# XYZ linear nanopositioning stage

## Who needs it
Laboratories and instrument builders align fibres, lenses and probes inside vacuum chambers. They set the part roughly by hand, close the chamber, then fine-tune from outside. The alignment must stay put for days with the electronics off.

## What it must do
- Move in three square axes, at least 24 mm each.
- Step 30 nm or finer, in both directions.
- Hold position without power.
- Carry and lift 18 N on a vertical face, with the load's centre up to 30 mm in front of that face.
- Allow coarse setting by hand on each axis, with 10 N of finger force at most.
- Let each axis be locked for shipping and while a load is fitted.
- No position readout: users steer by their own optical signal.

## What it must fit
- Chamber floors and optical tables with M6 threads on a 25 mm grid.
- Users' fixtures, which are drilled for M6 screws at 25 mm.
- A space of 190 x 160 x 140 mm (height last) over the whole travel, leads aside.
- Existing feedthroughs: two wires per axis, 150 V at most.
- Mass: 1.4 kg at most, because many chambers stand it on a light frame.

## Where it works
- From air down to 1e-6 mbar, at 15 to 35 °C.
- No gas to cool it, and no trapped air that would leak out for hours.

## Business
- 200 stages a year.
- Build cost: €1,500 at most, parts and assembly together.
- Processes and suppliers are open.

**Design reasoning**

## Thirty newtons and thirty nanometres

1. **The upright axis sets the thrust.** It lifts the 18 N load, a carriage of about 0.15 kg (1.5 N), way drag of up to 1 N, and whatever spring returns the carriage. I allow 30 N in all, which leaves 9.5 N for the springs.

2. **A screw turns piezo strokes into travel.** A 9 mm stack gives 8 µm, so a flexure stage would need to magnify it 3,000 times. A stick-slip foot straight on the carriage could travel far enough, but at a friction of 0.12 it needs about 20.5/0.12 = 170 N of clamping to lift the load, and it has no knob. A screw holds the load on its thread and takes a knob on its end.

3. **The thread is 1/4-100, pitch 0.254 mm.** Two jaws grip it from opposite sides. About 4 µm of net movement between them turns it 0.004/6.35 rad, which advances it 0.254 x 0.00063/2π = 25 nm. A 0.5 mm pitch would give 50 nm and miss the target. The lead angle is 0.73°, against a friction angle of 6.8°, so load cannot turn the screw back.

## One slide, built three times

4. **Three identical slides, 65 x 65 x 20 mm.** Two lie crossed and a bracket carries the third upright. The cost aim decides this: each slide piece runs at 600 a year or more from one set of fixtures.

5. **The actuator stands beside the slide.** From knob to push point it is 70.5 mm long. In line behind the upright carriage, its knob would end 22.5 mm below the table top, or 183.5 mm up if turned over. Beside the slide, the slide with its actuator is 82 mm long at mid travel. The price is a yaw moment of 30 N x 46.5 mm = 1.4 N m on the ways.

6. **Crossed-roller ways guide it.** Dovetails with the same 100 N of side preload would drag about 2 x 100 x 0.15 = 30 N at a friction of 0.15, more than the return springs pull. I buy matched size 2 ways, 60 mm long, with caged rollers; grinding our own at this volume would not serve the cost aim. The cage is 44 mm long and moves half as far as the carriage, so 1 mm remains before the end screws at the longer, 14 mm side of travel.

7. **Two extension springs return the carriage.** A pair pulls 3.6 N fully back and 8.0 N fully forward (0.082 N/mm and 0.4 N of initial tension each). They keep the screw's ball on its pad and take out backlash. The lifting sum becomes 18 + 1.5 + 1 + 8.0 = 28.5 N.

8. **The screw has its own stops.** The knob meets the housing after 13 mm forward, and a collar meets the bush after 14 mm back. The lock slot would stop the carriage only at 14.25 mm, so the ball stays on its pad. The same travel uncovers the table screws under the carriage, two at each end.

## Jaws that slip on purpose

9. **A slotted bronze frame holds jaws and stack.** A slow voltage ramp carries the screw round; a fast return slips the jaw while the screw's inertia holds it. Swapping the edges reverses it. Two thin bows preload the stack with 135 N over 9 mm², or 15 MPa, so that it is not pulled apart.

10. **A clip presses the jaws with about 50 N.** They slip at roughly 40 N mm. Thirty newtons of thrust takes 30 x 3.175 x (0.013 + 0.12/cos 30°) = 14 N mm. The knob turns the screw through the same jaws, at (40 + 14)/7.75 = 7 N on its rim.

11. **Rubber pads take the reaction.** Two FKM pads, squeezed 15% between frame and housing, let the jaws align themselves on the thread.

## Light metal and open holes

12. **Plates are aluminium 6061-T6, left bare.** Stainless carriages alone would add about 0.6 kg and break the mass limit. The small holder and arm, which carry thrust out to the side, are stainless 303.

13. **Threads run steel on bronze.** Screw: 303 with a hard carbon coat. Bush, nut and jaws: phosphor bronze, since brass would give off zinc in vacuum.

14. **Air gets out.** Covered blind holes take vented screws, the ball and pad seats have vent holes, and grooves vent the hidden rib screws. Grease is PFPE and bonds are vacuum epoxy.

15. **A spring plate locks each slide.** It is 0.5 mm thick, stands 0.04 to 0.09 mm clear of the carriage on picked shims, and is squeezed by an M4 screw through a long slot, so it locks anywhere in the travel.

16. **The bracket is three plates.** Foot and upright are 8 mm thick and the rib 7.5 mm, joined by seven M3 screws. Cut from one 65 x 73 x 73 mm block, more than three quarters would be chips.

## How 200 a year are made

- **Milled:** bases, carriages, bracket plates, holders, arms, housings, motor plates and cable clamps. Pockets have round corners; each rail seat and its shoulder are cut in one set-up.
- **Turned:** screws, bushes, nuts, collars, knobs, spring pins, the PEEK wire bushes and the contact pads, which are then hardened and ground. Thread reliefs are given where a thread meets a shoulder.
- **Milled, then wire-eroded:** the jaw frame, tapped before it is slit.
- **Laser cut:** lock plate and stack shoe. The clamp spring is also bent.
- **Coiled:** return springs. **Die-cut:** frame pads.
- **Bought:** ways, cages with rollers, piezo stacks with leads, balls, shims, washers and screws.

## Building from the jaws outwards

1. Bond stack and shoe in the jaw frame, preload them, and add the pads.
2. Screw the bush into the motor plate and run the screw through bush and jaws. Fit clip, cable clamp, housing, knob, collar and ball, then fix the bush in its holder by the nut.
3. Press the spring pins into base and carriage and screw the rails on; fit the push arm and its pad.
4. Hook the springs on the base's pins, join the halves, feed in the loaded cages, fit end screws and set the preload.
5. Fit the lock plate and its screw, then the actuator. Run the carriage out and hook the springs on its pins.
6. Build X first, then Y on X; bolt the bracket on Y and build Z on the bracket. Each upper base is bolted down before its own carriage covers the screws.

## Where it stands against the brief

- **Travel, 24 mm:** met, 27 mm between stops.
- **Step, 30 nm:** to be tested; 25 nm calculated from an estimated jaw stroke.
- **Hold without power:** met against the load, with a lead angle of 0.73° to a friction angle of 6.8°; vibration, and drift over days as the warmed stack and stage cool, are to be tested.
- **Carry and lift 18 N:** to be tested. The thrust sum is 28.5 N. With Y fully out, the load puts 18 N x 104 mm = 1.9 N m on the lowest slide, or, with its weight, up to 71 N on one way row.
- **Hand force, 10 N:** to be tested; 7 N calculated.
- **Locks:** fitted on each axis; holding force to be tested.
- **M6 table and fixtures:** met, with four table holes at 50 mm and nine M6 threads at 25 mm. Table screws must be button heads, as a 6 mm cap head would stop the carriage, and the one beside the Y motor needs a ball-end key. Load screws may enter only 5 mm.
- **Space, 190 x 160 x 140 mm:** met, 168 x 145 x 126 mm swept over the whole travel.
- **Mass, 1.4 kg:** met, 1.22 kg.
- **Wiring, two wires and 150 V at most:** met, two wires and 120 V.
- **Vacuum and temperature:** to be tested. At 1 kHz the stack should warm by 50 K, to 85 °C in a 35 °C chamber.
- **Cost, €1,500:** not costed; prices for all parts and the assembly hours must be added up before release. Identical slides, bought ways, a plate bracket and no encoder serve it.

Trade-offs I accept:
- At 1 kHz the full travel takes about 18 minutes, so coarse setting belongs to the knob.
- On the two level axes only the springs pull back, with 3.6 N at the weakest point.
- On its side, the stage must stand with the Y knob down, and Y then also lifts the bracket and the Z slide. They add about 5 N, which makes some 34 N with the full load, over the 30 N I allow. This stays open until the drive is worked out and tested for that thrust.
- The jaw frame's bows may see about 310 MPa, which calls for hard-drawn bronze. The parts list doesn't name that temper yet, and the bows' fatigue at 1 kHz has still to be calculated.
- A lock left on must be freed before its knob is turned.

design.py (build123d, millimetres) builds the pieces and their assembly, and ends with product, the parts list, where each made piece names the folder of its shop programs. Its other words: bodies: what moves as one, the first standing still; joins: how the copies of a body hold; joints: a tree, each at 0 in the pose drawn; stops: copies that meet at the end of a range; couples: gears, screws, belts and cables; followers: pushed along until they touch; springs: their two ends; order: each copy with the way it comes from, and how far; show: about six seconds of the product at work; stands: false if it is held, hung or bolted down; mounted: what a wall, door or bench holds; carries: the load of its use; yearly: how many are made in a year; spec: the ratings, loads, sizes and flows of such a product; harnesses: wires and cables with their ends, holds and runs, cut to length. Part 1 of 2:

FILE: design.py
"""XYZ piezo screw stage: three crossed-roller slides, each pushed by a stick-slip screw actuator."""
from math import cos, degrees, radians, sin, sqrt, tan

from build123d import *


PITCH = {1.6: 0.35, 2: 0.4, 2.5: 0.45, 3: 0.5, 4: 0.7, 6: 1}  # ISO metric coarse
CLEAR = {1.6: 1.8, 2.5: 2.9, 3: 3.4, 4: 4.5, 6: 6.5}
RUN_OUT = 1.6  # pitches of plain hole under a blind thread

# Slide: it travels along y, with the actuator on -x and the lock on +x
SIDE, HEIGHT, CORNER, EDGE = 65, 20, 1, 0.4
HALF = SIDE / 2
STROKE, BACK = 13, 14  # forward and back to the screw's stops; 25.4 of the 27 are rated travel
BASE_T, GAP = 6, 0.3
SKIRT_Z = BASE_T + GAP
RIDGE_Z, GROOVE_W, GROOVE_Z = 11, 13, 8
# The carriage passes over the table screws: they are ISO 7380 M6x10 button heads, and four are packed with the stage.
GRID, BOLT_BORE, BOLT_SEAT = 25, 11, 2  # metric optical table: M6 at 25
M3_SQUARE, VENT_D, VENT_X = 32, 1.5, 24
END_PITCH, END_SINK, BASE_END_Z, CARRIAGE_END_Z, FLANK_Z = 3.6, 2.7, 4.6, 15.8, 3.1
LOAD_TAP, STACK_TAP, END_TAP, FLANK_TAP, SIDE_TAP, STOP_TAP = 5, 7.5, 3.8, 5.2, 4.1, 3.7  # thread depths

# Guides: a bought, matched set of size 2 crossed-roller ways (as VR2-60), 12 x 6 a pair, in PFPE vacuum grease
RAIL_L, RAIL_H, RAIL_BACK, RAIL_FACE = 60, 6, 6, 0.4  # back and face from the rollers' line
ROLL_X, ROLL_Z = 15, 9.5
SEAT_Z, ROOF_Z = ROLL_Z - RAIL_H / 2, ROLL_Z + RAIL_H / 2
RAIL_HOLE, RAIL_PITCH, RAIL_BORE, RAIL_SINK = 3.5, 15, 6, 3.5  # size 2 ways are tapped M3
RAIL_EDGE, ROOT_X, ROOT_W = 0.2, 1.6, 0.4
ROLLER_D, ROLLER_L, ROLLER_PITCH, ROLLERS = 2, 1.8, 4, 11
CAGE_L, CAGE_H, CAGE_T, SPINE, POCKET_PLAY = 44, 5.4, 0.5, 1.75, 0.05
STOP_X, STOP_D, PRELOAD_PITCH = 3, 4.8, 14
PRELOAD_ROOM = 0.3  # behind the rail that the set screws press with 25 N each, for a drag under 1 N
TAKE_UP = 0.15  # that rail's screw holes lie so far inward, as ways come up to 0.2 a pair under their width

# On its side the stage is mounted with the Y knob down, where the weight adds to the springs.
SPRING_X, SPRING_Z, PIN_Y = 4.1, 10.4, 27.5
PIN_HOLE, PIN_SHANK, PIN_D, PIN_IN, PIN_OUT, NECK_D, NECK_W = 2, 2.06, 2.6, 3.2, 3.6, 1.4, 1  # knurled shank
SPRING_D, SPRING_WIRE, SPRING_COILS, SPRING_HOOK = 4.2, 0.4, 50, 2.4
SPRING_TENSION = 0.4  # N of initial tension
SPRING_L = 2 * PIN_Y - PIN_D  # both lengths are drawn from pin face to pin face, without the hooks' wrap
SPRING_FREE = (SPRING_COILS + 1) * SPRING_WIRE + 2 * SPRING_HOOK - PIN_D - NECK_D

# Lock: the small washer lies under the large one, so that the plate is pressed only where the carriage backs it
LOCK_L, LOCK_T, LOCK_LOW, LOCK_TOP, LOCK_CORNER = 39, 0.5, 0.8, 17, 3.5
LOCK_Z, LOCK_SLOT, LOCK_SCREW_Y, LOCK_SCREW_Z = 10.6, 2 * BACK, 7.5, 2.6
LOCK_GAP, LOCK_TAP = 0.04, 7.6  # the spring plate runs this clear of the carriage
# The plate stands on two like shims, picked from 0.15 to 0.5 in steps of 0.05 to leave a gap of 0.04 to 0.09 over the whole travel.
SHIM_D, SHIM_BORE, SHIM_T = 3, 1.7, 0.2
REBATE_T, REBATE_R = SHIM_T, 5  # the shims' seat in the base
LOCK_TURN = 90  # degrees from loose, as drawn, until the plate is clamped on the carriage
WASHER_T, SMALL_WASHER_T = 1, 2

# Holder and push arm
AXIS_X, AXIS_Z = -46.5, 12
POST_Y, POST_T, POST_H, POST_X = -13, 8, 12, -57.5
FOOT_T, FOOT_LOW, FOOT_FROM, FOOT_TO, HOLDER_SCREW_Y = 5.5, 0.4, -18.5, 11, 8
ARM_FROM, ARM_FACE, ARM_TIP, ARM_ROOT, ARM_X = 9.5, 21, 24.8, 26.5, -52
ARM_T, ARM_H, ARM_SCREW_Y, ARM_VENT = 4, 10, (12, 17), 2
PAD_D, PAD_T, PAD_SEAT, PAD_SINK = 4.95, 1.5, 5, 1.4
BREAK = 0.3

# Actuator: z along the screw from the holder's back face, x along the housing
SCREW_D, LEAD = 6.35, 0.254  # 1/4-100 UNS
BARREL_D, BARREL_PITCH, BARREL_L, BARREL_BORE = 9.525, 0.635, 14, 9.6  # 3/8-40 UNS at both ends of the bush
FLANGE_D, FLANGE_T = 13, 4.5
RELIEF_D, RELIEF_W = 8.7, 1
NUT_D, NUT_FLATS, NUT_T = 14, 12.7, 4.5
BALL_D, TIP_CHAMFER = 4, 0.6
BALL_SEAT, CENTRE_D, CENTRE_L, BALL_VENT = 4.05, 1.6, 3.5, 0.8
BALL_SINK = sqrt(BALL_D**2 - CENTRE_D**2) / 2  # the ball bears on the rim of the centre hole
BALL_Z = ARM_FACE + PAD_SINK - PAD_T - POST_Y - BALL_D / 2
TIP_Z = BALL_Z + 0.5
COLLAR_D, COLLAR_T, COLLAR_Z = 8.6, 1.5, BARREL_L + BACK
CASE_W, CASE_X, CASE_H, CASE_R = 15, 24, 13.5, 4
WALL, SPIGOT_H, SPIGOT_PLAY, MOUTH, MOUTH_ANGLE = 1, 3, 0.05, 0.5, 30
PLATE_T, SIDE_SCREW_X, SIDE_SCREW_DOWN = 1, 8.5, 1.4
CASE_TOP = -FLANGE_T - PLATE_T
KNOB_Z = CASE_TOP - CASE_H - STROKE  # the knob is the forward stop; all three are drawn at mid travel
KNOB_D, KNOB_T, KNOB_HOLE = 15.5, 4.6, 3
HUB_D, HUB_H, HUB_ROOM = 8, 1, 8.5
FLUTES, FLUTE_D, FLUTE_R = 40, 1, 8
SHOULDER_Z = KNOB_Z + HUB_H
KNOB_TURNS = (40, 115, -72)  # where each set screw points
STUB_BORE, STUB_D, STUB_L, STUB_FLAT, STUB_EDGE, KNOB_SEAT = 4, 3.96, 4.9, 1.5, 0.15, 5
KNOB_SCREW_Z = -2.1
CLAMP_X, CLAMP_D, CLAMP_T, CLAMP_HOLES, CLAMP_PORT = 16, 14.4, 2.7, 4.8, 3
NOTCH_AT, NOTCH_R, CSK_D = 5.2, 2.6, 3.6
WIRE_HOLE, WIRE_ROOM, WIRE_W, WIRE_H = 4.5, 1.8, 1.5, 1.5
LINER_D, LINER_BORE, LIP_D, LIP_T = 4.45, 3.4, 5.6, 0.6

# At a friction of 0.12 the jaws slip at about 42 N mm, three times what 30 N of thrust takes.
# The stack is preloaded with 135 N (15 MPa), which keeps all of it in compression through a slip edge of 50 us.
# In vacuum the pulses average 1 kHz at most (2 kHz for 20 s in 40): 0.3 W of loss then warms the stack by 50 K.
JAW_Z, JAW_T, JAW_Y, JAW_NOSE, JAW_MOUTH = -17.5, 7, 4.8, -2, 2.2
HEEL_X, TAIL_X, LEAF_T, BOW_T, BOW_RISE, ROOT_R = 4, 20, 1.2, 0.5, 1.3, 0.3
STACK_X, STACK_L, STACK_W, WINDOW_W = 6, 9, 3, 3.6
SHOE_W, SHOE_T, SHOE_ROOM = 3.5, 1, 0.3
STACK_Y, WINDOW_L = JAW_Y - BOW_T - WINDOW_W / 2, STACK_L + SHOE_T + SHOE_ROOM
CLIP_T, CLIP_R, CLIP_BACK, CLIP_SEAT, CLIP_ANGLE, CLIP_LIP = 0.5, 2, 4.05, 4.7, 20, 0.6
CLIP_BITE, CLIP_FREE = 0.15, 3.8  # mm and degrees that each leg is formed past its seat, for about 50 N
RUBBER_L, RUBBER_T = 3.5, 2  # squeezed 15%

# Bracket
LEG_T, RIB_T, RIB_L, RIB_LAND = 8, 7.5, 49, 0.4
SPARE_D, SPARE_SQUARE, SPARE_BORE, SPARE_SINK = 7, 34, 8, 5
LEG_SCREW_X, RIB_SCREWS, JOINT_BORE, JOINT_SINK, JOINT_TAP = (-19, 0, 19), (15, 33), 6, 3.5, 6.5
VENT_W, VENT_T = 2, 0.5

UP = (Align.CENTER, Align.CENTER, Align.MIN)
DOWN = (Align.CENTER, Align.CENTER, Align.MAX)


def row(pitch, count):
    return [(k - (count - 1) / 2) * pitch for k in range(count)]


def grid(dx, dy, nx=2, ny=2):
    return [(x, y) for x in row(dx, nx) for y in row(dy, ny)]


def facing(point, way):
    return Plane(point, z_dir=way).location


BOLTS = grid(2 * GRID, 2 * GRID)
BASE_RAIL_HOLES = grid(2 * (ROLL_X - RAIL_HOLE), RAIL_PITCH, 2, 4)
CARRIAGE_RAIL_SCREWS = grid(2 * (ROLL_X + RAIL_HOLE), RAIL_PITCH, 2, 4)
CARRIAGE_RAIL_HOLES = [(x - TAKE_UP if x > 0 else x, y) for x, y in CARRIAGE_RAIL_SCREWS]
BASE_PINS = [(x, -PIN_Y) for x in (-SPRING_X, SPRING_X)]
CARRIAGE_PINS = [(x, PIN_Y) for x in (-SPRING_X, SPRING_X)]
VENTS = [(-VENT_X, 0), (VENT_X, 0)]
POCKETS = [Pos(Y=y) * Rot(Y=45 * (-1) ** k) for k, y in enumerate(row(ROLLER_PITCH, ROLLERS))]
CLAMP_SCREWS = [(CLAMP_X, -CLAMP_HOLES), (CLAMP_X - CLAMP_HOLES, 0), (CLAMP_X, CLAMP_HOLES)]
FOOT_JOINTS = [(x, HALF + LEG_T / 2) for x in LEG_SCREW_X] + [(0, HALF - d) for d in RIB_SCREWS]
UPRIGHT_JOINTS = [(0, d - HALF) for d in RIB_SCREWS]
FOOT_VENT, UPRIGHT_VENT = (HALF - RIB_SCREWS[1], HALF + LEG_T / 2), (RIB_SCREWS[1] - HALF, -HALF - VENT_W)

# Tapped holes in edges: mouth, outward way, thread, depth
BASE_ENDS, CARRIAGE_ENDS = ([((x, s * HALF, z), (0, s, 0), 2, END_TAP) for s in (-1, 1) for x in row(END_PITCH, 3)]
                            for z in (BASE_END_Z, CARRIAGE_END_Z))  # they also vent the spring pins' holes
BASE_TAPS = [
    *[((-HALF, y, FLANK_Z), (-1, 0, 0), 2.5, FLANK_TAP) for y in (-HOLDER_SCREW_Y, HOLDER_SCREW_Y, *ARM_SCREW_Y)],
    *[((HALF - REBATE_T, y, LOCK_SCREW_Z), (1, 0, 0), 1.6, SIDE_TAP) for y in (-LOCK_SCREW_Y, LOCK_SCREW_Y)]]
CARRIAGE_TAPS = [
    *[((-HALF, y, AXIS_Z), (-1, 0, 0), 2.5, FLANK_TAP) for y in ARM_SCREW_Y],
    *[((HALF - LOCK_GAP, y, ROLL_Z), (1, 0, 0), 2.5, HALF - ROLL_X - RAIL_BACK + 1) for y in row(PRELOAD_PITCH, 4)],
    ((HALF - LOCK_GAP, 0, LOCK_Z), (1, 0, 0), 4, LOCK_TAP)]
RAIL_TAPS = [((STOP_X, s * RAIL_L / 2, 0), (0, s, 0), 2, STOP_TAP) for s in (-1, 1)]
RAIL_FIXINGS = [((RAIL_HOLE, y, RAIL_H / 2), (0, 0, 1), 3, RAIL_H) for y in row(RAIL_PITCH, 4)]
PLATE_TAPS = [((SIDE_SCREW_X, s * (CASE_W / 2 - WALL - SPIGOT_PLAY), -SIDE_SCREW_DOWN), (0, s, 0), 1.6, SIDE_TAP) for s in (-1, 1)]
JAW_TAPS = [((TAIL_X, STACK_Y, JAW_T / 2), (1, 0, 0), 2.5, TAIL_X - STACK_X - STACK_L)]
UPRIGHT_TAPS = [((x, -HALF, LEG_T / 2), (0, -1, 0), 3, JOINT_TAP) for x in LEG_SCREW_X]
RIB_TAPS = [tap for d in RIB_SCREWS for tap in (((d, 0, RIB_T / 2), (0, -1, 0), 3, JOINT_TAP), ((0, d, RIB_T / 2), (-1, 0, 0), 3, JOINT_TAP))]


def tapped(holes, sink=0):
    for mouth, way, size, depth in holes:
        with Locations(facing(mouth, way)):
            Hole(size / 2, depth)
            Hole((size - PITCH[size]) / 2, depth + RUN_OUT * PITCH[size])
            if sink:
                CounterSinkHole(size / 2, sink / 2, depth, 90)


def rim(part, end):
    """The outer edges of the lowest (0) or highest (-1) face."""
    return part.faces().sort_by(Axis.Z)[end].outer_wire().edges()


def make_base():
    with BuildPart() as base:
        with BuildSketch():
            RectangleRounded(SIDE, SIDE, CORNER)
        extrude(amount=BASE_T)
        chamfer(rim(base, 0), EDGE)
        Box(2 * (ROLL_X - RAIL_FACE), SIDE, SEAT_Z, align=UP)  # rail seats
        Box(2 * (ROLL_X - RAIL_BACK), SIDE, RIDGE_Z, align=UP)  # ridge that backs the rails
        with Locations((0, 0, GROOVE_Z)):
            Box(GROOVE_W, SIDE, RIDGE_Z, align=UP, mode=Mode.SUBTRACT)  # spring groove
        with Locations((0, 0, BASE_T)), Locations(*BOLTS):
            CounterBoreHole(CLEAR[6] / 2, BOLT_BORE / 2, BASE_T - BOLT_SEAT)
        with Locations(*BASE_RAIL_HOLES), Locations(Rot(X=180)):
            CounterBoreHole(CLEAR[3] / 2, RAIL_BORE / 2, RAIL_SINK)
        with Locations(*BASE_PINS):
            Hole(PIN_HOLE / 2)
        with BuildSketch(), Locations((HALF - REBATE_T + REBATE_R, 0)):
            SlotCenterToCenter(LOCK_L, 2 * REBATE_R, rotation=90)
        extrude(amount=BASE_T, mode=Mode.SUBTRACT)  # rebate behind the lock plate
        tapped(BASE_TAPS)
        tapped(BASE_ENDS, END_SINK)
    return base.part


def make_carriage():
    with BuildPart() as carriage:
        with BuildSketch(Plane.XY.offset(SKIRT_Z)), Locations((-LOCK_GAP / 2, 0)):
            RectangleRounded(SIDE - LOCK_GAP, SIDE, CORNER)
        extrude(amount=HEIGHT - SKIRT_Z)
        chamfer(rim(carriage, -1), EDGE)
        with Locations((PRELOAD_ROOM / 2, 0)):
            Box(2 * (ROLL_X + RAIL_BACK) + PRELOAD_ROOM, SIDE, ROOF_Z, align=UP, mode=Mode.SUBTRACT)  # rail channel
        Box(2 * ROLL_X, SIDE, ROOF_Z + GAP, align=UP, mode=Mode.SUBTRACT)  # clears the base's rails
        tapped([((x, y, HEIGHT), (0, 0, 1), 6, STACK_TAP if y else LOAD_TAP) for x, y in grid(2 * GRID, GRID, 2, 3)])
        with Locations((0, 0, HEIGHT)):
            with GridLocations(0, GRID, 1, 3):
                Hole(6 / 2)
            with GridLocations(M3_SQUARE, M3_SQUARE, 2, 2):
                Hole(3 / 2)
            with Locations(*CARRIAGE_RAIL_HOLES):
                CounterBoreHole(CLEAR[3] / 2, RAIL_BORE / 2, RAIL_SINK)
            with Locations(*CARRIAGE_PINS):
                Hole(PIN_HOLE / 2)
            with Locations(*VENTS):
                Hole(VENT_D / 2)
        tapped(CARRIAGE_TAPS)
        tapped(CARRIAGE_ENDS, END_SINK)
    return carriage.part


def make_rail():
    with BuildPart() as rail:
        with BuildSketch(Plane.XZ) as section:
            with Locations((RAIL_FACE, 0)):
                Rectangle(RAIL_BACK - RAIL_FACE, RAIL_H, align=(Align.MIN, Align.CENTER))
            chamfer(section.vertices(), RAIL_EDGE)
            Rectangle(ROLLER_D, ROLLER_D, rotation=45, mode=Mode.SUBTRACT)  # 90 degree vee
            Rectangle(2 * ROOT_X, ROOT_W, mode=Mode.SUBTRACT)  # relief at its root
        extrude(amount=RAIL_L / 2, both=True)
        tapped(RAIL_TAPS + RAIL_FIXINGS)
    return rail.part


def make_cage():
    """The pockets close round the rollers; the spine runs in the vees, and its ends meet the end screws."""
    with BuildPart() as cage:
        with BuildSketch(Plane.XZ):
            Rectangle(CAGE_T, CAGE_H)
            Rectangle(SPINE, SPINE, rotation=45)
        extrude(amount=CAGE_L / 2, both=True)
        with Locations(*POCKETS):
            Cylinder(ROLLER_D / 2 + POCKET_PLAY, ROLLER_L + 2 * POCKET_PLAY, mode=Mode.SUBTRACT)
    return cage.part


def make_spring_pin():
    with BuildPart() as pin:
        Cylinder(PIN_D / 2, PIN_OUT, align=UP)
        Cylinder(PIN_SHANK / 2, PIN_IN, align=DOWN)
        chamfer(rim(pin, 0), BREAK)
        with BuildSketch(Plane.XZ), Locations((NECK_D / 2, SPRING_Z - GROOVE_Z)):
            Rectangle(PIN_D, NECK_W, align=(Align.MIN, Align.CENTER))  # neck for the spring's hook
        revolve(axis=Axis.Z, mode=Mode.SUBTRACT)
    return pin.part


def make_ring(outside, bore, height):
    with BuildPart() as ring:
        Cylinder(outside / 2, height, align=UP)
        Hole(bore / 2)
    return ring.part


def make_return_spring():  # the coils' envelope, without the hook at each end
    return make_ring(SPRING_D, SPRING_D - 2 * SPRING_WIRE, SPRING_L)


def make_lock_plate():
    with BuildPart() as plate:
        with BuildSketch() as blank:
            with Locations((0, LOCK_LOW)):
                Rectangle(LOCK_L, LOCK_TOP - LOCK_LOW, align=(Align.CENTER, Align.MIN))
            chamfer(blank.vertices().group_by(Axis.Y)[-1], LOCK_CORNER)
            fillet(blank.vertices(), CORNER)
            with Locations((0, LOCK_Z)):
                SlotCenterToCenter(LOCK_SLOT, CLEAR[4], mode=Mode.SUBTRACT)
            with Locations((-LOCK_SCREW_Y, LOCK_SCREW_Z), (LOCK_SCREW_Y, LOCK_SCREW_Z)):
                Circle(CLEAR[1.6] / 2, mode=Mode.SUBTRACT)
        extrude(amount=LOCK_T)
    return plate.part


def make_holder():
    low, top = AXIS_Z - POST_H / 2, AXIS_Z + POST_H / 2
    with BuildPart() as holder:
        with Locations((-HALF - FOOT_T, FOOT_FROM, FOOT_LOW)):
            Box(FOOT_T, FOOT_TO - FOOT_FROM, low - FOOT_LOW, align=Align.MIN)  # foot, on the base's flank
        with BuildSketch(Plane.XY.offset(low)) as post:  # stands clear of the carriage
            Polygon((-HALF - GAP, FOOT_FROM), (-HALF - GAP, POST_Y + POST_T), (POST_X, POST_Y + POST_T), (POST_X, POST_Y),
                    (-HALF - FOOT_T, POST_Y), (-HALF - FOOT_T, FOOT_FROM), align=None)
            chamfer(post.vertices().group_by(Axis.X)[0], EDGE)
        extrude(amount=top - low)
        with Locations(facing((AXIS_X, POST_Y, AXIS_Z), (0, -1, 0))):
            Hole(BARREL_BORE / 2)
        with Locations(*[facing((-HALF, y, FLANK_Z), (1, 0, 0)) for y in (-HOLDER_SCREW_Y, HOLDER_SCREW_Y)]):
            Hole(CLEAR[2.5] / 2)
    return holder.part


def make_push_arm():
    with BuildPart() as arm:
        with BuildSketch() as side:
            Polygon((-HALF, ARM_FROM), (-HALF, ARM_ROOT), (ARM_X, ARM_TIP), (ARM_X, ARM_FACE),
                    (-HALF - ARM_T, ARM_FACE), (-HALF - ARM_T, ARM_FROM), align=None)
            chamfer(side.vertices().group_by(Axis.X)[0], EDGE)
        extrude(amount=ARM_H / 2, both=True)
        with Locations(facing((AXIS_X, ARM_FACE, 0), (0, -1, 0))):
            CounterBoreHole(ARM_VENT / 2, PAD_SEAT / 2, PAD_SINK)
        with Locations(*[facing((-HALF, y, 0), (1, 0, 0)) for y in ARM_SCREW_Y]):
            Hole(CLEAR[2.5] / 2)
    return arm.part


def make_contact_pad():
    with BuildPart() as pad:
        Cylinder(PAD_D / 2, PAD_T, align=UP)
        chamfer(rim(pad, -1), BREAK)
    return pad.part


def make_fine_screw():
    with BuildPart() as screw:
        with Locations((0, 0, SHOULDER_Z)):
            Cylinder(SCREW_D / 2, TIP_Z - SHOULDER_Z, align=UP)
            Cylinder(STUB_D / 2, STUB_L, align=DOWN)
        chamfer(rim(screw, -1), TIP_CHAMFER)
        chamfer(rim(screw, 0), STUB_EDGE)
        with Locations((0, 0, BALL_Z)):
            Hole(BALL_SEAT / 2, BALL_SINK)
            Hole(CENTRE_D / 2, CENTRE_L)  # clears the point of the lathe centre
        with Locations(facing((SCREW_D / 2, 0, BALL_Z - BALL_SINK), (1, 0, 0))):
            Hole(BALL_VENT / 2, SCREW_D / 2)  # vents the room behind the ball
        with Locations((STUB_FLAT, 0, KNOB_Z + KNOB_SCREW_Z)):
            Box(STUB_D, STUB_D, 2.5, align=(Align.MIN, Align.CENTER, Align.CENTER), mode=Mode.SUBTRACT)  # notch for the knob's set screw
    return screw.part


def make_collar():
    with BuildPart() as collar:
        Cylinder(COLLAR_D / 2, COLLAR_T, align=UP)
        chamfer(rim(collar, -1), BREAK)
        Hole(SCREW_D / 2)
    return collar.part


def make_knob():
    with BuildPart() as knob:
        Cylinder(KNOB_D / 2, KNOB_T, align=DOWN)
        chamfer(knob.edges().filter_by(GeomType.CIRCLE), EDGE)
        with PolarLocations(FLUTE_R, FLUTES):
            Hole(FLUTE_D / 2)  # grip
        Cylinder(HUB_D / 2, HUB_H, align=UP)
        with Locations((0, 0, HUB_H)):
            CounterBoreHole(KNOB_HOLE / 2, STUB_BORE / 2, KNOB_SEAT)
        with Locations(facing((KNOB_D / 2, 0, KNOB_SCREW_Z), (1, 0, 0))):
            Hole(2.5 / 2, KNOB_D / 2)
    return knob.part


def make_bush():
    with BuildPart() as bush:
        Cylinder(BARREL_D / 2, BARREL_L, align=UP)
        Cylinder(FLANGE_D / 2, FLANGE_T, align=DOWN)
        Cylinder(RELIEF_D / 2, FLANGE_T + RELIEF_W, align=DOWN)
        with Locations((0, 0, -FLANGE_T - RELIEF_W)):
            Cylinder(BARREL_D / 2, PLATE_T + SPIGOT_H - RELIEF_W, align=DOWN)  # tail, screwed into the motor plate
        chamfer(rim(bush, 0) + rim(bush, -1), EDGE)
        Hole(SCREW_D / 2)
    return bush.part


def make_nut():
    with BuildPart() as nut:
        Cylinder(NUT_D / 2, NUT_T, align=UP)
        chamfer(rim(nut, -1), TIP_CHAMFER)
        Box(NUT_FLATS, NUT_FLATS, NUT_T, align=UP, mode=Mode.INTERSECT)
        Hole(BARREL_D / 2)
    return nut.part


def case_outline(inset=0):
    with BuildSketch() as outline:
        Rectangle(CASE_X - inset, CASE_W - 2 * inset, align=(Align.MIN, Align.CENTER))
        fillet(outline.vertices().group_by(Axis.X)[-1], CASE_R - inset)
        Circle(CASE_W / 2 - inset)
    return outline.sketch


def make_motor_plate():
    with BuildPart() as plate:
        extrude(case_outline(), PLATE_T)
        extrude(case_outline(WALL + SPIGOT_PLAY), -SPIGOT_H)
        chamfer(rim(plate, -1), BREAK)
        Hole(BARREL_D / 2)
        with Locations((CLAMP_X, 0)):
            Hole(WIRE_HOLE / 2)
        with Locations(*CLAMP_SCREWS):
            Hole(1.6 / 2)
        tapped(PLATE_TAPS)
    return plate.part


def make_motor_housing():
    with BuildPart() as housing:
        extrude(case_outline(), -CASE_H)
        chamfer(rim(housing, 0), BREAK)
        extrude(case_outline(WALL), WALL - CASE_H, mode=Mode.SUBTRACT)
        top = housing.faces().sort_by(Axis.Z)[-1]
        chamfer(top.inner_wires()[0].edges(), MOUTH, MOUTH / tan(radians(MOUTH_ANGLE)), reference=top)  # leads the frame pads in
        Hole(HUB_ROOM / 2)
        with Locations(facing((SIDE_SCREW_X, 0, -SIDE_SCREW_DOWN), (0, 1, 0))):
            Hole(CLEAR[1.6] / 2)
    return housing.part


def make_wire_bush():
    with BuildPart() as bush:
        Cylinder(LINER_D / 2, PLATE_T + SPIGOT_H, align=UP)
        Cylinder(LIP_D / 2, LIP_T, align=DOWN)
        Hole(LINER_BORE / 2)
    return bush.part


def make_cable_clamp():
    with BuildPart() as clamp:
        with BuildSketch(), Locations((CLAMP_X, 0)):
            Circle(CLAMP_D / 2)
            with GridLocations(2 * NOTCH_AT, 2 * NOTCH_AT, 2, 2):
                Circle(NOTCH_R, mode=Mode.SUBTRACT)
        extrude(amount=CLAMP_T)
        with Locations((CLAMP_X, 0)):
            Hole(WIRE_HOLE / 2, WIRE_ROOM)
            Box(CLAMP_D, WIRE_W, WIRE_H, align=(Align.MIN, Align.CENTER, Align.MIN), mode=Mode.SUBTRACT)  # lead groove, potted through the port
        with Locations((CLAMP_X + CLAMP_HOLES, 0)):
            Hole(CLAMP_PORT / 2)
        with Locations((0, 0, CLAMP_T)), Locations(*CLAMP_SCREWS):
            CounterSinkHole(CLEAR[1.6] / 2, CSK_D / 2, counter_sink_angle=90)
    return clamp.part


def bowed(width):
    """A hexagon round the stack, that wide at its ends."""
    side = [(-WINDOW_L / 2, -width / 2), (0, -width / 2 - BOW_RISE), (WINDOW_L / 2, -width / 2)]
    return [(STACK_X + WINDOW_L / 2 + s * x, STACK_Y + s * y) for s in (1, -1) for x, y in side]


def jaw_outline():
    """Two like bows preload the stack along its axis, and stretch as it pushes the upper jaw; the lower jaw's leaf lets the clamp spring close it."""
    tail, leaf = STACK_X + WINDOW_L, -JAW_MOUTH - LEAF_T
    bows = bowed(WINDOW_W + 2 * BOW_T)
    with BuildSketch() as outline:
        Polygon((JAW_NOSE, -JAW_MOUTH), (JAW_NOSE, -JAW_Y), (HEEL_X, -JAW_Y), (HEEL_X, leaf), (tail, leaf),
                (tail, -JAW_Y), (TAIL_X, -JAW_Y), (TAIL_X, JAW_Y), *bows[3:], (JAW_NOSE, JAW_Y), (JAW_NOSE, JAW_MOUTH),
                (HEEL_X, JAW_MOUTH), (HEEL_X, bows[0][1]), *bows[:3], (tail, -JAW_MOUTH), align=None)
        Polygon(*bowed(WINDOW_W), align=None, mode=Mode.SUBTRACT)
        fillet([v for v in outline.vertices() if HEEL_X <= v.X < tail + ROOT_R and v.Y > -JAW_Y], ROOT_R)
        chamfer(outline.vertices().group_by(Axis.X)[0].sort_by(Axis.Y)[::3], EDGE)  # leads the clamp spring on
        with GridLocations(0, 2 * (CLIP_SEAT + CLIP_R + CLIP_T), 1, 2):
            Circle(CLIP_R + CLIP_T, mode=Mode.SUBTRACT)  # grooves for the clamp spring
    return outline.sketch


def make_jaw_frame():
    with BuildPart() as frame:
        extrude(jaw_outline(), JAW_T)
        Hole(SCREW_D / 2)
        tapped(JAW_TAPS)
    return frame.part


def make_stack_shoe():
    """Spreads the set screw's push over the stack's end; the window keeps it from turning."""
    with BuildPart() as shoe:
        Box(JAW_T, SHOE_W, SHOE_T, align=UP)
    return shoe.part


def clip_flats():
    """Lengths of the clamp spring's straight leg and of half its back."""
    s, c, r = sin(radians(CLIP_ANGLE)), cos(radians(CLIP_ANGLE)), CLIP_R + CLIP_T / 2
    leg = (CLIP_BACK - CLIP_R - 2 * r * s) / c
    return leg, CLIP_SEAT - CLIP_BITE - CLIP_R + 2 * r * (1 - c) + leg * s


def make_clamp_spring():
    leg, back = clip_flats()
    r = CLIP_R + CLIP_T / 2
    with BuildPart() as clip:
        with BuildSketch():
            with BuildLine():
                corner = JernArc((-CLIP_BACK - CLIP_T / 2, back), (0, 1), r, -90 - CLIP_ANGLE)
                slope = PolarLine(corner @ 1, leg, -CLIP_ANGLE)
                seat = JernArc(slope @ 1, slope % 1, r, 2 * CLIP_ANGLE)
                PolarLine(seat @ 1, CLIP_LIP, CLIP_ANGLE)  # lead-in
                mirror(about=Plane.XZ)
                PolarLine(corner @ 0, 2 * back, -90)
            trace(line_width=CLIP_T)
        extrude(amount=JAW_T, dir=(0, 0, 1))
    return clip.part


def make_frame_pad():
    with BuildPart() as pad:
        Box(RUBBER_L, JAW_T, RUBBER_T, align=UP)
    return pad.part


def spare_holes():
    with Locations((0, 0, LEG_T)):
        with GridLocations(GRID, 2 * GRID, 2, 2):
            Hole(SPARE_D / 2)
        with GridLocations(SPARE_SQUARE, SPARE_SQUARE, 2, 2):
            CounterBoreHole(CLEAR[4] / 2, SPARE_BORE / 2, SPARE_SINK)


def vent_groove(start, end):
    """Leads the air from the rib screws' covered counterbores to the open."""
    with Locations((0, (start + end) / 2)):
        Box(VENT_W, abs(end - start), VENT_T, align=UP, mode=Mode.SUBTRACT)


def make_bracket_foot():
    with BuildPart() as foot:
        with BuildSketch(), Locations((0, LEG_T / 2)):
            RectangleRounded(SIDE, SIDE + LEG_T, CORNER)
        extrude(amount=LEG_T)
        chamfer(rim(foot, 0) + rim(foot, -1), EDGE)
        spare_holes()
        with Locations((0, 0, LEG_T)), Locations(*BOLTS):
            CounterBoreHole(CLEAR[6] / 2, BOLT_BORE / 2, LEG_T - BOLT_SEAT)
        with Locations(*FOOT_JOINTS), Locations(Rot(X=180)):
            CounterBoreHole(CLEAR[3] / 2, JOINT_BORE / 2, JOINT_SINK)
        vent_groove(*FOOT_VENT)
    return foot.part


def make_bracket_upright():
    with BuildPart() as upright:
        with BuildSketch():
            RectangleRounded(SIDE, SIDE, CORNER)
        extrude(amount=LEG_T)
        chamfer(rim(upright, 0) + rim(upright, -1), EDGE)
        spare_holes()
        with Locations(*BOLTS):
            Hole(6 / 2)
        with Locations(*UPRIGHT_JOINTS), Locations(Rot(X=180)):
            CounterBoreHole(CLEAR[3] / 2, JOINT_BORE / 2, JOINT_SINK)
        vent_groove(*UPRIGHT_VENT)
        tapped(UPRIGHT_TAPS)
    return upright.part


def make_bracket_rib():
    with BuildPart() as rib:
        with BuildSketch():
            Polygon((0, 0), (RIB_L, 0), (RIB_L, RIB_LAND), (RIB_LAND, RIB_L), (0, RIB_L), align=None)
        extrude(amount=RIB_T)
        tapped(RIB_TAPS)
    return rib.part


# Bought screws: head across, head high, hexagon key (0: cross recess); vents of those in blind holes left out
HEADS = {("cap", 2.5): (4.5, 2.5, 2), ("cap", 3): (5.5, 3, 2.5), ("cap", 4): (7, 4, 3), ("button", 6): (10.5, 3.3, 4),
         ("pan", 1.6): (3.2, 1.3, 0), ("pan", 2): (STOP_D, 1.6, 0), ("sunk", 1.6): (3, 0, 0), ("set", 2.5): (2.5, 0, 1.3)}


def make_screw(kind, size, length):
    across, high, key = HEADS[kind, size]
    with BuildPart() as screw:
        Cylinder(size / 2, length, align=DOWN)
        chamfer(rim(screw, 0), size / 10)
        if high:
            Cylinder(across / 2, high, align=UP)
            fillet(rim(screw, -1), high * {"cap": 0.1, "pan": 0.55, "button": 0.85}[kind])
        if kind == "sunk":
            Cone(size / 2, CSK_D / 2, (CSK_D - size) / 2, align=DOWN)
            Cylinder(across / 2, length, align=DOWN, mode=Mode.INTERSECT)
        with BuildSketch(Plane.XY.offset(high)):
            if key:
                RegularPolygon(key / 2, 6, major_radius=False)
            else:
                Rectangle(size, size / 4)
                Rectangle(size / 4, size)
        extrude(amount=-0.55 * (high or size), mode=Mode.SUBTRACT)
    return screw.part


# Places of the slides and the bracket
DECK = 2 * HEIGHT + LEG_T
SLIDES = [Rot(Z=90), Pos(Z=HEIGHT), Plane((0, HALF + LEG_T, DECK + HALF), (-1, 0, 0), (0, 1, 0)).location]
FOOT = Pos(Z=2 * HEIGHT)
UPRIGHT = Pos(0, HALF + LEG_T, DECK + HALF) * Rot(X=90)
RIB = Plane((RIB_T / 2, HALF, DECK), (0, -1, 0), (-1, 0, 0)).location
MOTORS = [s * Plane((AXIS_X, POST_Y, AXIS_Z), (-1, 0, 0), (0, 1, 0)).location for s in SLIDES]
SPINDLES = [m * Rot(Z=turn) for m, turn in zip(MOTORS, KNOB_TURNS)]

# Places within a slide
WAYS = [Pos(x, 0, ROLL_Z) for x in (-ROLL_X, ROLL_X)]
RAILS = [WAYS[0], WAYS[1] * Rot(Y=180), WAYS[0] * Rot(Y=180), WAYS[1]]  # two on the base, two on the carriage
WASHER_X = HALF - LOCK_GAP + LOCK_T + PITCH[4] * LOCK_TURN / 360


def on(frames, piece, *places):
    return [frame * place * piece for frame in frames for place in places or [Pos()]]

if __name__ == "__main__":
    bolt, joint_screw = make_screw("button", 6, 8), make_screw("cap", 3, 10)
    assembly = Compound(children=[
        *on(SLIDES, make_base()),  # Base
        *on(SLIDES, make_carriage()),  # Carriage
        *on(SLIDES, make_rail(), *RAILS),  # Rail
        *on(SLIDES, make_screw("cap", 3, 8), *[Pos(x, y, RAIL_SINK) * Rot(X=180) for x, y in BASE_RAIL_HOLES],
            *[Pos(x, y, HEIGHT - RAIL_SINK) for x, y in CARRIAGE_RAIL_SCREWS]),  # Rail screw
        *on(SLIDES, make_screw("pan", 2, 3), *[r * facing(*tap[:2]) for r in RAILS for tap in RAIL_TAPS]),  # End screw
        *on(SLIDES, make_cage(), *WAYS),  # Cage
        *on(SLIDES, Cylinder(ROLLER_D / 2, ROLLER_L), *[w * p for w in WAYS for p in POCKETS]),  # Roller
        *on(SLIDES, make_screw("set", 2.5, 10), *[Pos(ROLL_X + RAIL_BACK + 10, y, ROLL_Z) * Rot(Y=90) for y in row(PRELOAD_PITCH, 4)]),  # Preload screw
        *on(SLIDES, make_spring_pin(), *[Pos(x, y, GROOVE_Z) for x, y in BASE_PINS],
            *[Pos(x, y, ROOF_Z + GAP) * Rot(X=180) for x, y in CARRIAGE_PINS]),  # Spring pin
        *on(SLIDES, make_return_spring(), *[Pos(x, y + PIN_D / 2, SPRING_Z) * Rot(X=-90) for x, y in BASE_PINS]),  # Return spring
        *on(SLIDES, make_ring(SHIM_D, SHIM_BORE, SHIM_T),
            *[Pos(HALF - REBATE_T, y, LOCK_SCREW_Z) * Rot(Y=90) for y in (-LOCK_SCREW_Y, LOCK_SCREW_Y)]),  # Plate shim
        *on(SLIDES, make_lock_plate(), Plane.YZ.offset(HALF).location),  # Lock plate
        *on(SLIDES, make_screw("pan", 1.6, 4), *[Pos(HALF + LOCK_T, y, LOCK_SCREW_Z) * Rot(Y=90) for y in (-LOCK_SCREW_Y, LOCK_SCREW_Y)]),  # Plate screw
        *on(SLIDES, make_ring(12, 4.3, WASHER_T), Pos(WASHER_X + SMALL_WASHER_T, 0, LOCK_Z) * Rot(Y=90)),  # Large washer
        *on(SLIDES, make_ring(8, 4.3, SMALL_WASHER_T), Pos(WASHER_X, 0, LOCK_Z) * Rot(Y=90)),  # Small washer
        *on(SLIDES, make_screw("cap", 4, 10), Pos(WASHER_X + WASHER_T + SMALL_WASHER_T, 0, LOCK_Z) * Rot(Y=90)),  # Lock screw
        *on(SLIDES, make_holder()),  # Holder
        *on(SLIDES, make_screw("cap", 2.5, 10), *[Pos(-HALF - FOOT_T, y, FLANK_Z) * Rot(Y=-90) for y in (-HOLDER_SCREW_Y, HOLDER_SCREW_Y)]),  # Holder screw
        *on(SLIDES, make_push_arm(), Pos(Z=AXIS_Z)),  # Push arm
        *on(SLIDES, make_screw("cap", 2.5, 8), *[Pos(-HALF - ARM_T, y, AXIS_Z) * Rot(Y=-90) for y in ARM_SCREW_Y]),  # Arm screw
        *on(MOTORS, make_contact_pad(), Pos(Z=BALL_Z + BALL_D / 2)),  # Contact pad
        *on(SPINDLES, make_fine_screw()),  # Fine screw
        *on(SPINDLES, Sphere(BALL_D / 2), Pos(Z=BALL_Z)),  # Tip ball
        *on(SPINDLES, make_collar(), Pos(Z=COLLAR_Z)),  # Collar
        *on(SPINDLES, make_knob(), Pos(Z=KNOB_Z)),  # Knob
        *on(SPINDLES, make_screw("set", 2.5, 5), Pos(STUB_FLAT + 5, 0, KNOB_Z + KNOB_SCREW_Z) * Rot(Y=90)),  # Knob screw
        *on(MOTORS, make_bush()),  # Bush
        *on(MOTORS, make_nut(), Pos(Z=POST_T)),  # Nut
        *on(MOTORS, make_motor_plate(), Pos(Z=CASE_TOP)),  # Motor plate
        *on(MOTORS, make_motor_housing(), Pos(Z=CASE_TOP)),  # Motor housing
        *on(MOTORS, make_screw("pan", 1.6, 4), *[facing((SIDE_SCREW_X, s * CASE_W / 2, CASE_TOP - SIDE_SCREW_DOWN), (0, s, 0)) for s in (-1, 1)]),  # Housing screw
        *on(MOTORS, make_wire_bush(), Pos(CLAMP_X, 0, CASE_TOP - SPIGOT_H)),  # Wire bush
        *on(MOTORS, make_cable_clamp(), Pos(Z=-FLANGE_T)),  # Cable clamp
        *on(MOTORS, make_screw("sunk", 1.6, 6), *[Pos(x, y, CLAMP_T - FLANGE_T) for x, y in CLAMP_SCREWS]),  # Clamp screw
        *on(MOTORS, make_jaw_frame(), Pos(Z=JAW_Z)),  # Jaw frame
        *on(MOTORS, Box(STACK_L, STACK_W, STACK_W), Pos(STACK_X + STACK_L / 2, STACK_Y, JAW_Z + JAW_T / 2)),  # Piezo stack
        *on(MOTORS, make_stack_shoe(), Pos(STACK_X + STACK_L, STACK_Y, JAW_Z + JAW_T / 2) * Rot(Y=90)),  # Stack shoe
        *on(MOTORS, make_screw("set", 2.5, 4), Pos(Z=JAW_Z) * facing(*JAW_TAPS[0][:2])),  # Stack screw
        *on(MOTORS, make_clamp_spring(), Pos(Z=JAW_Z)),  # Clamp spring
        *on(MOTORS, make_frame_pad(), *[Pos(TAIL_X - RUBBER_L / 2, s * JAW_Y, JAW_Z + JAW_T / 2) * Rot(X=-90 * s) for s in (-1, 1)]),  # Frame pad
        FOOT * make_bracket_foot(),  # Bracket foot-1
        UPRIGHT * make_bracket_upright(),  # Bracket upright-1
        RIB * make_bracket_rib(),  # Bracket rib-1
        *on([FOOT], joint_screw, *[Pos(x, y, JOINT_SINK) * Rot(X=180) for x, y in FOOT_JOINTS]),  # Bracket screw
        *on([UPRIGHT], joint_screw, *[Pos(x, y, JOINT_SINK) * Rot(X=180) for x, y in UPRIGHT_JOINTS]),  # Bracket screw
        *on([FOOT, *SLIDES[1:]], bolt, *[Pos(x, y, BOLT_SEAT) for x, y in BOLTS]),  # Stacking screw
    ])

ALU, STAINLESS, HARD, BRONZE = "aluminium 6061-T6", "stainless steel 303", "stainless steel 440C", "phosphor bronze"
CAGED = f"crossed-roller cage size 2, with {ROLLERS} captive hardened rollers"
PER_SLIDE = {"Rail": 4, "Rail screw": 16, "End screw": 8, "Cage": 2, "Roller": 2 * ROLLERS, "Preload screw": 4, "Spring pin": 4,
             "Return spring": 2, "Plate screw": 2, "Holder screw": 2, "Arm screw": 2, "Housing screw": 2, "Clamp screw": 3,
             "Plate shim": 2, "Frame pad": 2, "Stacking screw": 4}
X, Y, Z = Vector(1, 0, 0), Vector(0, 1, 0), Vector(0, 0, 1)


def made(name, material, finish, **more):
    return {name: {"folder": name.lower().replace(" ", "_"), "material": material, "finish": finish, **more}}


def thread(male, d, pitch, start, end):
    return {"male": male, "d": d, "pitch": pitch, "from": [0, 0, start], "to": [0, 0, end]}


def tap_thread(mouth, out, d, depth):
    return {"male": False, "d": d, "pitch": PITCH[d], "from": list(mouth), "to": list(Vector(mouth) - Vector(out) * depth)}


def point(frame, *xyz):
    return [round(v, 3) for v in (frame * Pos(*xyz)).position]


def way(frame, direction):
    return [round(v, 3) for v in (frame * Pos(direction)).position - frame.position]


def put(copies, frame, direction, travel=20, **more):
    return {"put": copies, "from": way(frame, direction), "travel": travel, **more}


def turns(mm):
    return mm / LEAD * 360


class Slide:
    """One axis: its copies, how they move, and how they go together."""

    def __init__(self, k, name, carrier, lead):
        self.k, self.name, self.carrier, self.lead = k, name, carrier, lead
        self.frame, self.motor = SLIDES[k], MOTORS[k]

    def __call__(self, *pieces):
        return [f"{p}-{self.k * PER_SLIDE.get(p, 1) + n + 1}" for p in pieces for n in range(PER_SLIDE.get(p, 1))]

    def fixed(self):
        return self("Rail")[:2] + self("Rail screw")[:8] + self("End screw")[:4] + self("Spring pin")[:2] + self(
            "Base", "Return spring", "Plate shim", "Lock plate", "Plate screw", "Holder", "Holder screw", "Bush", "Nut", "Motor plate", "Motor housing",
            "Housing screw", "Wire bush", "Cable clamp", "Clamp screw", "Jaw frame", "Piezo stack", "Stack shoe", "Stack screw", "Clamp spring", "Frame pad")

    def moving(self):
        return self("Carriage", "Preload screw", "Push arm", "Arm screw", "Contact pad") + (
            self("Rail")[2:] + self("Rail screw")[8:] + self("End screw")[4:] + self("Spring pin")[2:])

    def bodies(self, load):  # every roller turns as the first does, and the washers are loose on their screw
        n = self.name
        return {f"{n} carriage": self.moving() + load, f"{n} cages": self("Cage") + self("Roller")[1:], f"{n} first roller": self("Roller")[:1],
                f"{n} spindle": self("Fine screw", "Tip ball", "Collar", "Knob", "Knob screw"),
                f"{n} lock screw": self("Lock screw", "Small washer", "Large washer")}

    def joins(self):
        seats = self("Base", "Base", "Carriage", "Carriage")
        return [*[[pin, seat, "press"] for pin, seat in zip(self("Spring pin"), seats)],
                *[[pad, *self("Jaw frame"), "glue"] for pad in self("Frame pad")],
                [*self("Clamp spring", "Jaw frame"), "clamp"],
                [*self("Piezo stack", "Jaw frame"), "glue"], [*self("Stack shoe", "Piezo stack"), "glue"], [*self("Contact pad", "Push arm"), "glue"],
                [*self("Tip ball", "Fine screw"), "glue"], [*self("Wire bush", "Motor plate"), "glue"],
                # Threads locked with vacuum epoxy
                *[[screw, *self("Carriage"), "glue"] for screw in self("Preload screw")],
                [*self("Bush", "Motor plate"), "glue"], [*self("Collar", "Fine screw"), "glue"], [*self("Stack screw", "Jaw frame"), "glue"]]

    def joints(self):
        n, along = self.name, way(self.frame, Y)
        guide = {"type": "slide", "on": self.carrier, "at": point(self.frame, 0, 0, ROLL_Z), "axis": along}
        return [
            # The screw's stops come first; off the ball, the carriage goes on to the ends of the lock slot
            {"name": n, "moves": f"{n} carriage", "range": [-BACK, STROKE], **guide},
            {"name": f"{n} rollers", "moves": f"{n} cages", "range": [-BACK / 2, STROKE / 2], **guide},
            {"name": f"{n} rolling", "type": "hinge", "on": f"{n} cages", "moves": f"{n} first roller",
             "at": point(self.frame, -ROLL_X, row(ROLLER_PITCH, ROLLERS)[0], ROLL_Z), "axis": way(self.frame, -(X + Z).normalized())},
            # The jaw frame floats on its pads and turns the screw in strokes of microns, which have no joint
            {"name": f"{n} drive", "type": "screw", "on": self.carrier, "moves": f"{n} spindle", "at": point(self.motor, 0, 0, 0), "axis": along,
             "pitch": LEAD, "range": [turns(-BACK), turns(STROKE)], "holds_by": self("Jaw frame", "Fine screw")},
            {"name": f"{n} lock", "type": "screw", "on": f"{n} carriage", "moves": f"{n} lock screw", "at": point(self.frame, HALF, 0, LOCK_Z),
             "axis": way(self.frame, -X), "pitch": PITCH[4], "range": [-8 * 360, LOCK_TURN], "comes_out": True}]

    def couples(self):
        """The rollers roll between both rails, so the cages go half as far as the carriage."""
        n, roller, rails, rolls = self.name, self("Roller")[0], self("Rail"), {"friction": True, "planet": True}
        return [{"follows": f"{n} rolling", "drive": n, "ratio": degrees(1 / ROLLER_D), "between": [roller, rails[2]], **rolls},
                {"follows": f"{n} rollers", "drive": n, "ratio": 0.5, "between": [roller, rails[0]], **rolls}]

    def stops(self):
        n = self.name
        return [{"joint": f"{n} drive", "at": turns(STROKE), "between": self("Knob", "Motor housing")},
                {"joint": f"{n} drive", "at": turns(-BACK), "between": self("Collar", "Bush")},
                {"joint": f"{n} lock", "at": LOCK_TURN, "between": self("Small washer", "Lock plate")}]

    def springs(self):
        return [{"copy": spring, "from": [self.carrier, point(self.frame, x, y + PIN_D / 2, SPRING_Z)],
                 "to": [f"{self.name} carriage", point(self.frame, x, y + PIN_D / 2 + SPRING_L, SPRING_Z)]}
                for spring, (x, y) in zip(self("Return spring"), BASE_PINS)]

    def harness(self):
        m, (stack, clamp) = self.motor, self("Piezo stack", "Cable clamp")
        length, *route, end = self.lead
        # The stack comes coated, with its wires on; they run on slack for 2 m to a 4P4C plug that is crimped on last and stays still
        return {"name": f"{self.name} lead", "after": stack,
                "ends": {"stack": {"on": stack, "by": "lead", "out": way(m, (X + Z).normalized()), "row": way(m, Y), "pitch": STACK_W - 1,
                                   "at": point(m, STACK_X + WINDOW_L / 2, STACK_Y, JAW_Z + (JAW_T + STACK_W) / 2)},
                         "controller": {"by": "open", "body": self.carrier, "at": end, "out": list((Vector(route[-1]) - end).normalized())}},
                "holds": {"clamp": {"by": "glue", "on": clamp, "after": clamp,
                                    "at": point(m, CLAMP_X + CLAMP_D / 2 - 0.7, 0, WIRE_H / 2 - FLANGE_T), "along": way(m, X)}},
                "runs": [["stack", 17, "clamp"], {"via": ["clamp", length, *route, "controller"], "cover": "twisted"}],
                "wires": [[f"{self.name} drive", "stack.1", "controller.1", "AWG30 polyimide orange", 0.4],
                          [f"{self.name} return", "stack.2", "controller.2", "AWG30 polyimide orange", 0.4]]}

    def build(self):
        n, f, m = self.name, self.frame, self.motor
        rails, screws, pins, rollers = self("Rail"), self("Rail screw"), self("Spring pin"), self("Roller")
        groups = {
            # The stack lies on a shim at mid height; while its epoxy is wet, the set screw is turned until the jaw has moved 17 um.
            "jaws": [{"put": self("Jaw frame")}, put(self("Piezo stack"), m, Z), put(self("Stack shoe"), m, Z), put(self("Stack screw"), m, X),
                     put(self("Frame pad")[:1], m, -Y), put(self("Frame pad")[1:], m, Y)],
            # Bush and jaws are lapped in on their own screw and cleaned; threads and pads get PFPE vacuum grease. Threaded pieces are turned on
            "actuator": [{"put": self("Motor plate")}, put(self("Wire bush"), m, -Z), put(self("Bush"), m, Z),
                         put(self("Fine screw"), m, Z, 60), put([f"@{n} jaws"], m, -Z, 30),
                         put(self("Clamp spring"), m, -X), put(self("Cable clamp"), m, Z), put(self("Clamp screw"), m, Z), put(self("Motor housing"), m, -Z, 40),
                         put(self("Housing screw")[:1], m, -Y), put(self("Housing screw")[1:], m, Y),
                         put(self("Knob"), m, -Z), put(self("Knob screw"), SPINDLES[self.k], X),
                         put(self("Collar"), m, Z), put(self("Tip ball"), m, Z), put(self("Holder"), m, Z, 45), put(self("Nut"), m, Z, 30)],
            "top": [{"put": self("Carriage")}, put(pins[2:], f, -Z), put(rails[2:], f, -Z), put(screws[8:], f, Z),
                    put(self("Push arm"), f, -X), put(self("Arm screw"), f, -X, 30), put(self("Contact pad"), f, -Y)],
            "bottom": [{"put": self("Base")}, put(pins[:2], f, Z), put(rails[:2], f, Z), put(screws[:8], f, -Z)],
            "lock plate": [{"put": self("Lock plate")}, put(self("Plate screw"), f, X), put(self("Plate shim"), f, -X)]}
        bolts = [put(self("Stacking screw"), f, Z)] if self.k else []  # the user bolts the lowest base down
        # The springs are hooked on with the carriage run out, its pins beyond the base, and the pressed rail is tightened after its preload
        return [*[{"group": f"{n} {group}", "steps": steps} for group, steps in groups.items()],
                put([f"@{n} bottom"], f, Z), *bolts, put(self("Return spring"), f, Z),
                put([f"@{n} top"], f, Z), put(self("Cage")[:1] + rollers[:ROLLERS], f, Y, SIDE), put(self("Cage")[1:] + rollers[ROLLERS:], f, Y, SIDE),
                put(self("End screw")[::2], f, -Y), put(self("End screw")[1::2], f, Y), put(self("Preload screw"), f, X),
                put([f"@{n} lock plate"], f, X), *[put(self(p), f, X) for p in ("Small washer", "Large washer", "Lock screw")],
                put([f"@{n} actuator"], f, -X, 30), put(self("Holder screw"), f, -X, 45)]


# Each lead: its length outside the clamp, and the way it lies towards the controller
AXES = SX, SY, SZ = (Slide(0, "X", "frame", [69, (13, -84, 12), (1, -95, 12), (-16, -102, 12), (-34, -105, 12)]),
                     Slide(1, "Y", "X carriage", [39, (-78, -23, 32), (-85, -37, 32), (-91, -47, 32)]),
                     Slide(2, "Z", "Y carriage", [51, (88, 52.5, 62), (104, 52.5, 58), (119, 52.5, 53)]))
BRACKET_SCREWS = [f"Bracket screw-{n + 1}" for n in range(len(FOOT_JOINTS + UPRIGHT_JOINTS))]
FOOT_BOLTS = [f"Stacking screw-{n + 1}" for n in range(len(BOLTS))]
BRACKET = ["Bracket foot-1", "Bracket upright-1", "Bracket rib-1", *BRACKET_SCREWS, *FOOT_BOLTS]
BODIES = {"frame": SX.fixed(), **SX.bodies(SY.fixed() + SY("Stacking screw")),
          **SY.bodies(BRACKET + SZ.fixed() + SZ("Stacking screw")), **SZ.bodies([])}

product = {
    "name": "XYZ piezo screw positioning stage",
    "yearly": 200,
    "pieces": {
        **made("Base", ALU, "aluminium"),
        **made("Carriage", ALU, "aluminium"),
        **made("Spring pin", STAINLESS, "stainless steel"),
        **made("Return spring", "stainless steel 304", "stainless steel"),
        **made("Lock plate", "stainless spring steel 301", "stainless steel"),
        **made("Holder", STAINLESS, "stainless steel"),
        **made("Push arm", STAINLESS, "stainless steel"),
        **made("Contact pad", HARD, "steel"),
        **made("Fine screw", STAINLESS, "black dlc", threads=[thread(True, SCREW_D, LEAD, SHOULDER_Z, TIP_Z)]),
        **made("Collar", STAINLESS, "stainless steel", threads=[thread(False, SCREW_D, LEAD, 0, COLLAR_T)]),
        **made("Knob", STAINLESS, "stainless steel"),
